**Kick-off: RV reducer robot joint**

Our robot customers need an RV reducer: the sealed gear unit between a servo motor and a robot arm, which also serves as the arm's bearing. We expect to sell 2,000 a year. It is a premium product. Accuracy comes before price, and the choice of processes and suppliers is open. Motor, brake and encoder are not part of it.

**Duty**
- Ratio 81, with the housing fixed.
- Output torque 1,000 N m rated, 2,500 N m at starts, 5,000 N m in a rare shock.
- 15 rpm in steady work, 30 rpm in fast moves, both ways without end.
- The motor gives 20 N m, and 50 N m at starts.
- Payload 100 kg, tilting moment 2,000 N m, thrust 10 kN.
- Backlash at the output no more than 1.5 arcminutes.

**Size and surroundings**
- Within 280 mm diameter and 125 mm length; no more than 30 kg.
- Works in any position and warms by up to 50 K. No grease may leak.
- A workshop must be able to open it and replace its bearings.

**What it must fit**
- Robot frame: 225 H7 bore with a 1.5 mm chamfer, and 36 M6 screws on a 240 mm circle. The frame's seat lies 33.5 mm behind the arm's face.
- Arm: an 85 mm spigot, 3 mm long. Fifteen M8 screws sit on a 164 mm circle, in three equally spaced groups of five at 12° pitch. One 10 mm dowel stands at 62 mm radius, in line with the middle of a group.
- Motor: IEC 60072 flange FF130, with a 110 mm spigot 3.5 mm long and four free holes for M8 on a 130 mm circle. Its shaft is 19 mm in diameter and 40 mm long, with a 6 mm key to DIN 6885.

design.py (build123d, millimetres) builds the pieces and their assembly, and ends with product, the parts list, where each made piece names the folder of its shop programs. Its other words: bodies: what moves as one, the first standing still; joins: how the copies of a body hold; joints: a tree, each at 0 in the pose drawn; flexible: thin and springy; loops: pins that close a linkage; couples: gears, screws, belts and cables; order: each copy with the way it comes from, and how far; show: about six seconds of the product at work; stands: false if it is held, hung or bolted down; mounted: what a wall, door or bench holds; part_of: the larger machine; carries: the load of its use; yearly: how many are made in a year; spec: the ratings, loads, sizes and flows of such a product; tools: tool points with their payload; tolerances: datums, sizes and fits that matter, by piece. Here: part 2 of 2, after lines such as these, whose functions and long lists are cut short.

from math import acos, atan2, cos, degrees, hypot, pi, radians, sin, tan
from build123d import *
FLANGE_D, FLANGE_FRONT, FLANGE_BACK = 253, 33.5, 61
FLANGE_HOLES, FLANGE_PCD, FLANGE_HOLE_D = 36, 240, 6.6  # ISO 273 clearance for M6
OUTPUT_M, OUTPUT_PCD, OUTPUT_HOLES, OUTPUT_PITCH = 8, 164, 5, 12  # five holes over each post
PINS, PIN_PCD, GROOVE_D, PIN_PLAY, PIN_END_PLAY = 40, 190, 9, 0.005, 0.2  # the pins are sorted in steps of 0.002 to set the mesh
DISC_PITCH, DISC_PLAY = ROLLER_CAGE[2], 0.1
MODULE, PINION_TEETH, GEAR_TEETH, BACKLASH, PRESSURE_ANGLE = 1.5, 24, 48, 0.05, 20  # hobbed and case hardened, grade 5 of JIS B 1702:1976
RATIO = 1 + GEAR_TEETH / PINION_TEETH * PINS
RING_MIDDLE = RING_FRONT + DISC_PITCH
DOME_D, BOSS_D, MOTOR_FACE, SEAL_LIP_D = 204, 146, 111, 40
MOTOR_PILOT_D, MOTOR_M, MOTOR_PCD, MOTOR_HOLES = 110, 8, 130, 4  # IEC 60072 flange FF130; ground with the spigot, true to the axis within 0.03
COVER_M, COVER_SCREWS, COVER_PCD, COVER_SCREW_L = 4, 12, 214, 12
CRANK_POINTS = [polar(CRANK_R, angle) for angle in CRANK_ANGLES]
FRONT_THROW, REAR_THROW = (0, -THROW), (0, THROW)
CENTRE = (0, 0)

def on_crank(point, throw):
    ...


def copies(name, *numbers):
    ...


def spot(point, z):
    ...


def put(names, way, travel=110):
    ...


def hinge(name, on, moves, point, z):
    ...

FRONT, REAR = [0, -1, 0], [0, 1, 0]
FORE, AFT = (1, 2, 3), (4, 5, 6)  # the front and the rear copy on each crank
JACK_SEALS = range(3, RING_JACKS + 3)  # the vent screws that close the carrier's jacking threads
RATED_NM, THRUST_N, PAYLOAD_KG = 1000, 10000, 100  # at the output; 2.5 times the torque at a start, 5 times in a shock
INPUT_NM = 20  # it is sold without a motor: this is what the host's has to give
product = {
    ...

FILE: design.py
    "joins": [
        *[[f"Main bearing outer-{n}", "Housing-1", "press"] for n in (1, 2)],
        ["Main bearing inner-1", "Output carrier-1", "press"],
        ["Main bearing inner-2", "End plate-1", "press"],
        *[[ring, "Input shaft-1", "press"] for ring in ("Hub bearing inner-1", "Input bearing inner-1")],
        *[[f"Crank bearing cup-{n}", "Output carrier-1", "press"] for n in FORE],
        *[[f"Crank bearing cup-{n}", "End plate-1", "press"] for n in AFT],
        *[[f"Crank bearing cone-{k}", f"Crankshaft-{n}", "press"] for n, m in zip(FORE, AFT) for k in (n, m)],
        *[[f"Carrier dowel-{n}", "Output carrier-1", "press"] for n in FORE],
        ["Cover dowel-1", "Housing-1", "press"],
        ["Output seal-1", "Housing-1", "press"],
        ["Hub seal-1", "Output carrier-1", "press"],
        ["Rear seal-1", "Rear cover-1", "press"],
        # Anaerobic compound in the threads locks these screws and seals the vents and the carrier's jacking threads; it lets go under the key
        *[[screw, "Output carrier-1", "glue"] for screw in copies("Carrier screw", *FORE, *AFT) + copies("Vent screw", 1, 2, *JACK_SEALS)],
        *[[screw, "Housing-1", "glue"] for screw in copies("Cover screw", *range(1, COVER_SCREWS + 1))],
    ],
    "joints": [
        hinge("output", "housing", "carrier", CENTRE, RING_MIDDLE),
        hinge("input", "carrier", "input shaft", CENTRE, RING_MIDDLE),  # counted from the carrier, hence RATIO - 1
        *[hinge(f"crank {n}", "carrier", f"crank {n}", p, RING_MIDDLE) for n, p in zip(FORE, CRANK_POINTS)],
        hinge("front disc", "crank 1", "front disc", on_crank(CRANK_POINTS[0], FRONT_THROW), RING_MIDDLE - DISC_PITCH / 2),
        hinge("rear disc", "crank 1", "rear disc", on_crank(CRANK_POINTS[0], REAR_THROW), RING_MIDDLE + DISC_PITCH / 2),
    ],
    "loops": [{"between": [name, f"crank {n}"], "at": spot(on_crank(p, throw), RING_MIDDLE + side * DISC_PITCH / 2), "axis": REAR}
              for name, throw, side in (("front disc", FRONT_THROW, -1), ("rear disc", REAR_THROW, 1)) for n, p in zip(FORE[1:], CRANK_POINTS[1:])],
    "couples": [
        *[{"follows": f"crank {n}", "drive": "input", "ratio": -PINION_TEETH / GEAR_TEETH, "between": [f"Spur gear-{n}", "Input shaft-1"]} for n in FORE],
        {"follows": "output", "drive": "crank 1", "ratio": -1 / PINS, "between": ["Cycloid disc-1", "Ring pin-31"]},
    ],
    # The three dowels have no play, so their holes are reamed in line through both halves while these are screwed together; the halves are marked as a pair
    "tolerances": {"together": [["Output carrier", "End plate"]]},
    "tools": [{"on": "Output carrier-1", "at": spot(CENTRE, 0), "payload_kg": PAYLOAD_KG}],
    "order": [
        {"put": ["Housing-1"]},
        put(["Main bearing outer-1"], FRONT),
        put(["Main bearing inner-1"], FRONT),
        put(["Output seal-1"], FRONT),
        {"group": "carrier", "steps": [
            {"put": ["Output carrier-1"]},
            put(copies("Crank bearing cup", *FORE), REAR),
            put(copies("Carrier dowel", *FORE), REAR),
            put(copies("Vent screw", *JACK_SEALS), FRONT),
            put(["Hub bearing inner-1", "Hub bearing outer-1"], FRONT),
            put(["Hub seal-1"], FRONT),
            put(["Input shaft-1"], FRONT)]},  # a tube backs the inner ring from the rear, so no force passes through the balls
        put(["@carrier"], FRONT),  # likewise
        {"group": "discs", "steps": [
            {"put": ["Cycloid disc-1"]},
            put(copies("Roller cage", *FORE), REAR),
            put(copies("Crankshaft", *FORE), REAR),
            put(copies("Roller cage", *AFT), REAR),
            put(["Cycloid disc-2"], REAR),
            *[put(copies(name, *side), way) for side, way in ((FORE, FRONT), (AFT, REAR)) for name in ("Thrust washer", "Crank bearing cone")]]},
        put(["@discs"], REAR),
        put(copies("Ring pin", *range(1, PINS + 1)), REAR),
        put(["Main bearing outer-2"], REAR),
        {"group": "end plate", "steps": [
            {"put": ["End plate-1"]},
            put(["Preload spacer-1"], FRONT),
            put(["Main bearing inner-2"], FRONT)]},
        put(["@end plate"], REAR),
        put(copies("Carrier screw", *FORE, *AFT), REAR),
        put(copies("Crank bearing cup", *AFT), REAR),  # pressed to the depth of its graded shim while the crank is turned, with the output face on an anvil
        put(copies("Crank shim", *FORE), REAR),
        put(copies("Cup circlip", *FORE), REAR),
        put(["Input bearing inner-1", "Input bearing outer-1"], REAR),  # by its inner ring, up to the shaft's shoulder, with the hub on an anvil
        put(["Input circlip-1"], REAR),
        put(["Bearing circlip-1"], REAR),
        put(copies("Gear sleeve", *FORE), REAR),
        put(copies("Spur gear", *FORE), REAR),
        put(copies("Gear circlip", *FORE), REAR),
        {"group": "cover", "steps": [
            {"put": ["Rear cover-1"]},
            put(["O-ring-1"], FRONT),
            put(["Rear seal-1"], REAR)]},
        put(["Cover dowel-1"], REAR),
        put(["@cover"], REAR),
        put(copies("Cover screw", *range(1, COVER_SCREWS + 1)), REAR),
        # Grease is pumped in at the ports before vents and plugs are shut; it is no piece here
        # It fills seven tenths of the room: the air that is left keeps the seals under 0.3 bar at 50 K of warming
        put(copies("Vent screw", 1, 2), FRONT),
        put(copies("Plug washer", 1, 2), REAR),
        put(copies("Grease plug", 1, 2), REAR),
    ],
    "show": [
        {"move": {"input": 180 * (RATIO - 1)}, "seconds": 4, "steady": True},
        {"move": {"input": 90 * (RATIO - 1)}, "seconds": 2},
    ],
    "carries": [{"on": ["Output carrier-1"], "newtons": 9.81 * PAYLOAD_KG}],
    "spec": {
        "size": [FLANGE_D, MOTOR_FACE, FLANGE_D],
        "grams": 23000,
        "work": [{"drive": "input", "by": "motor", "out": "output", "travel": 360 / (RATIO - 1), "newtons": 1000 * RATED_NM, "rated": 1000 * INPUT_NM}],
        "loads": [{"joint": "output", "newton_metres": RATED_NM}, {"on": "Output carrier-1", "newtons": THRUST_N, "way": REAR, "at": spot(CENTRE, 0)}],
        "mates": [["Housing-1", f"PCD {FLANGE_PCD}"], ["Output carrier-1", f"PCD {OUTPUT_PCD}"], ["Rear cover-1", f"PCD {MOTOR_PCD}"]],
    },
}
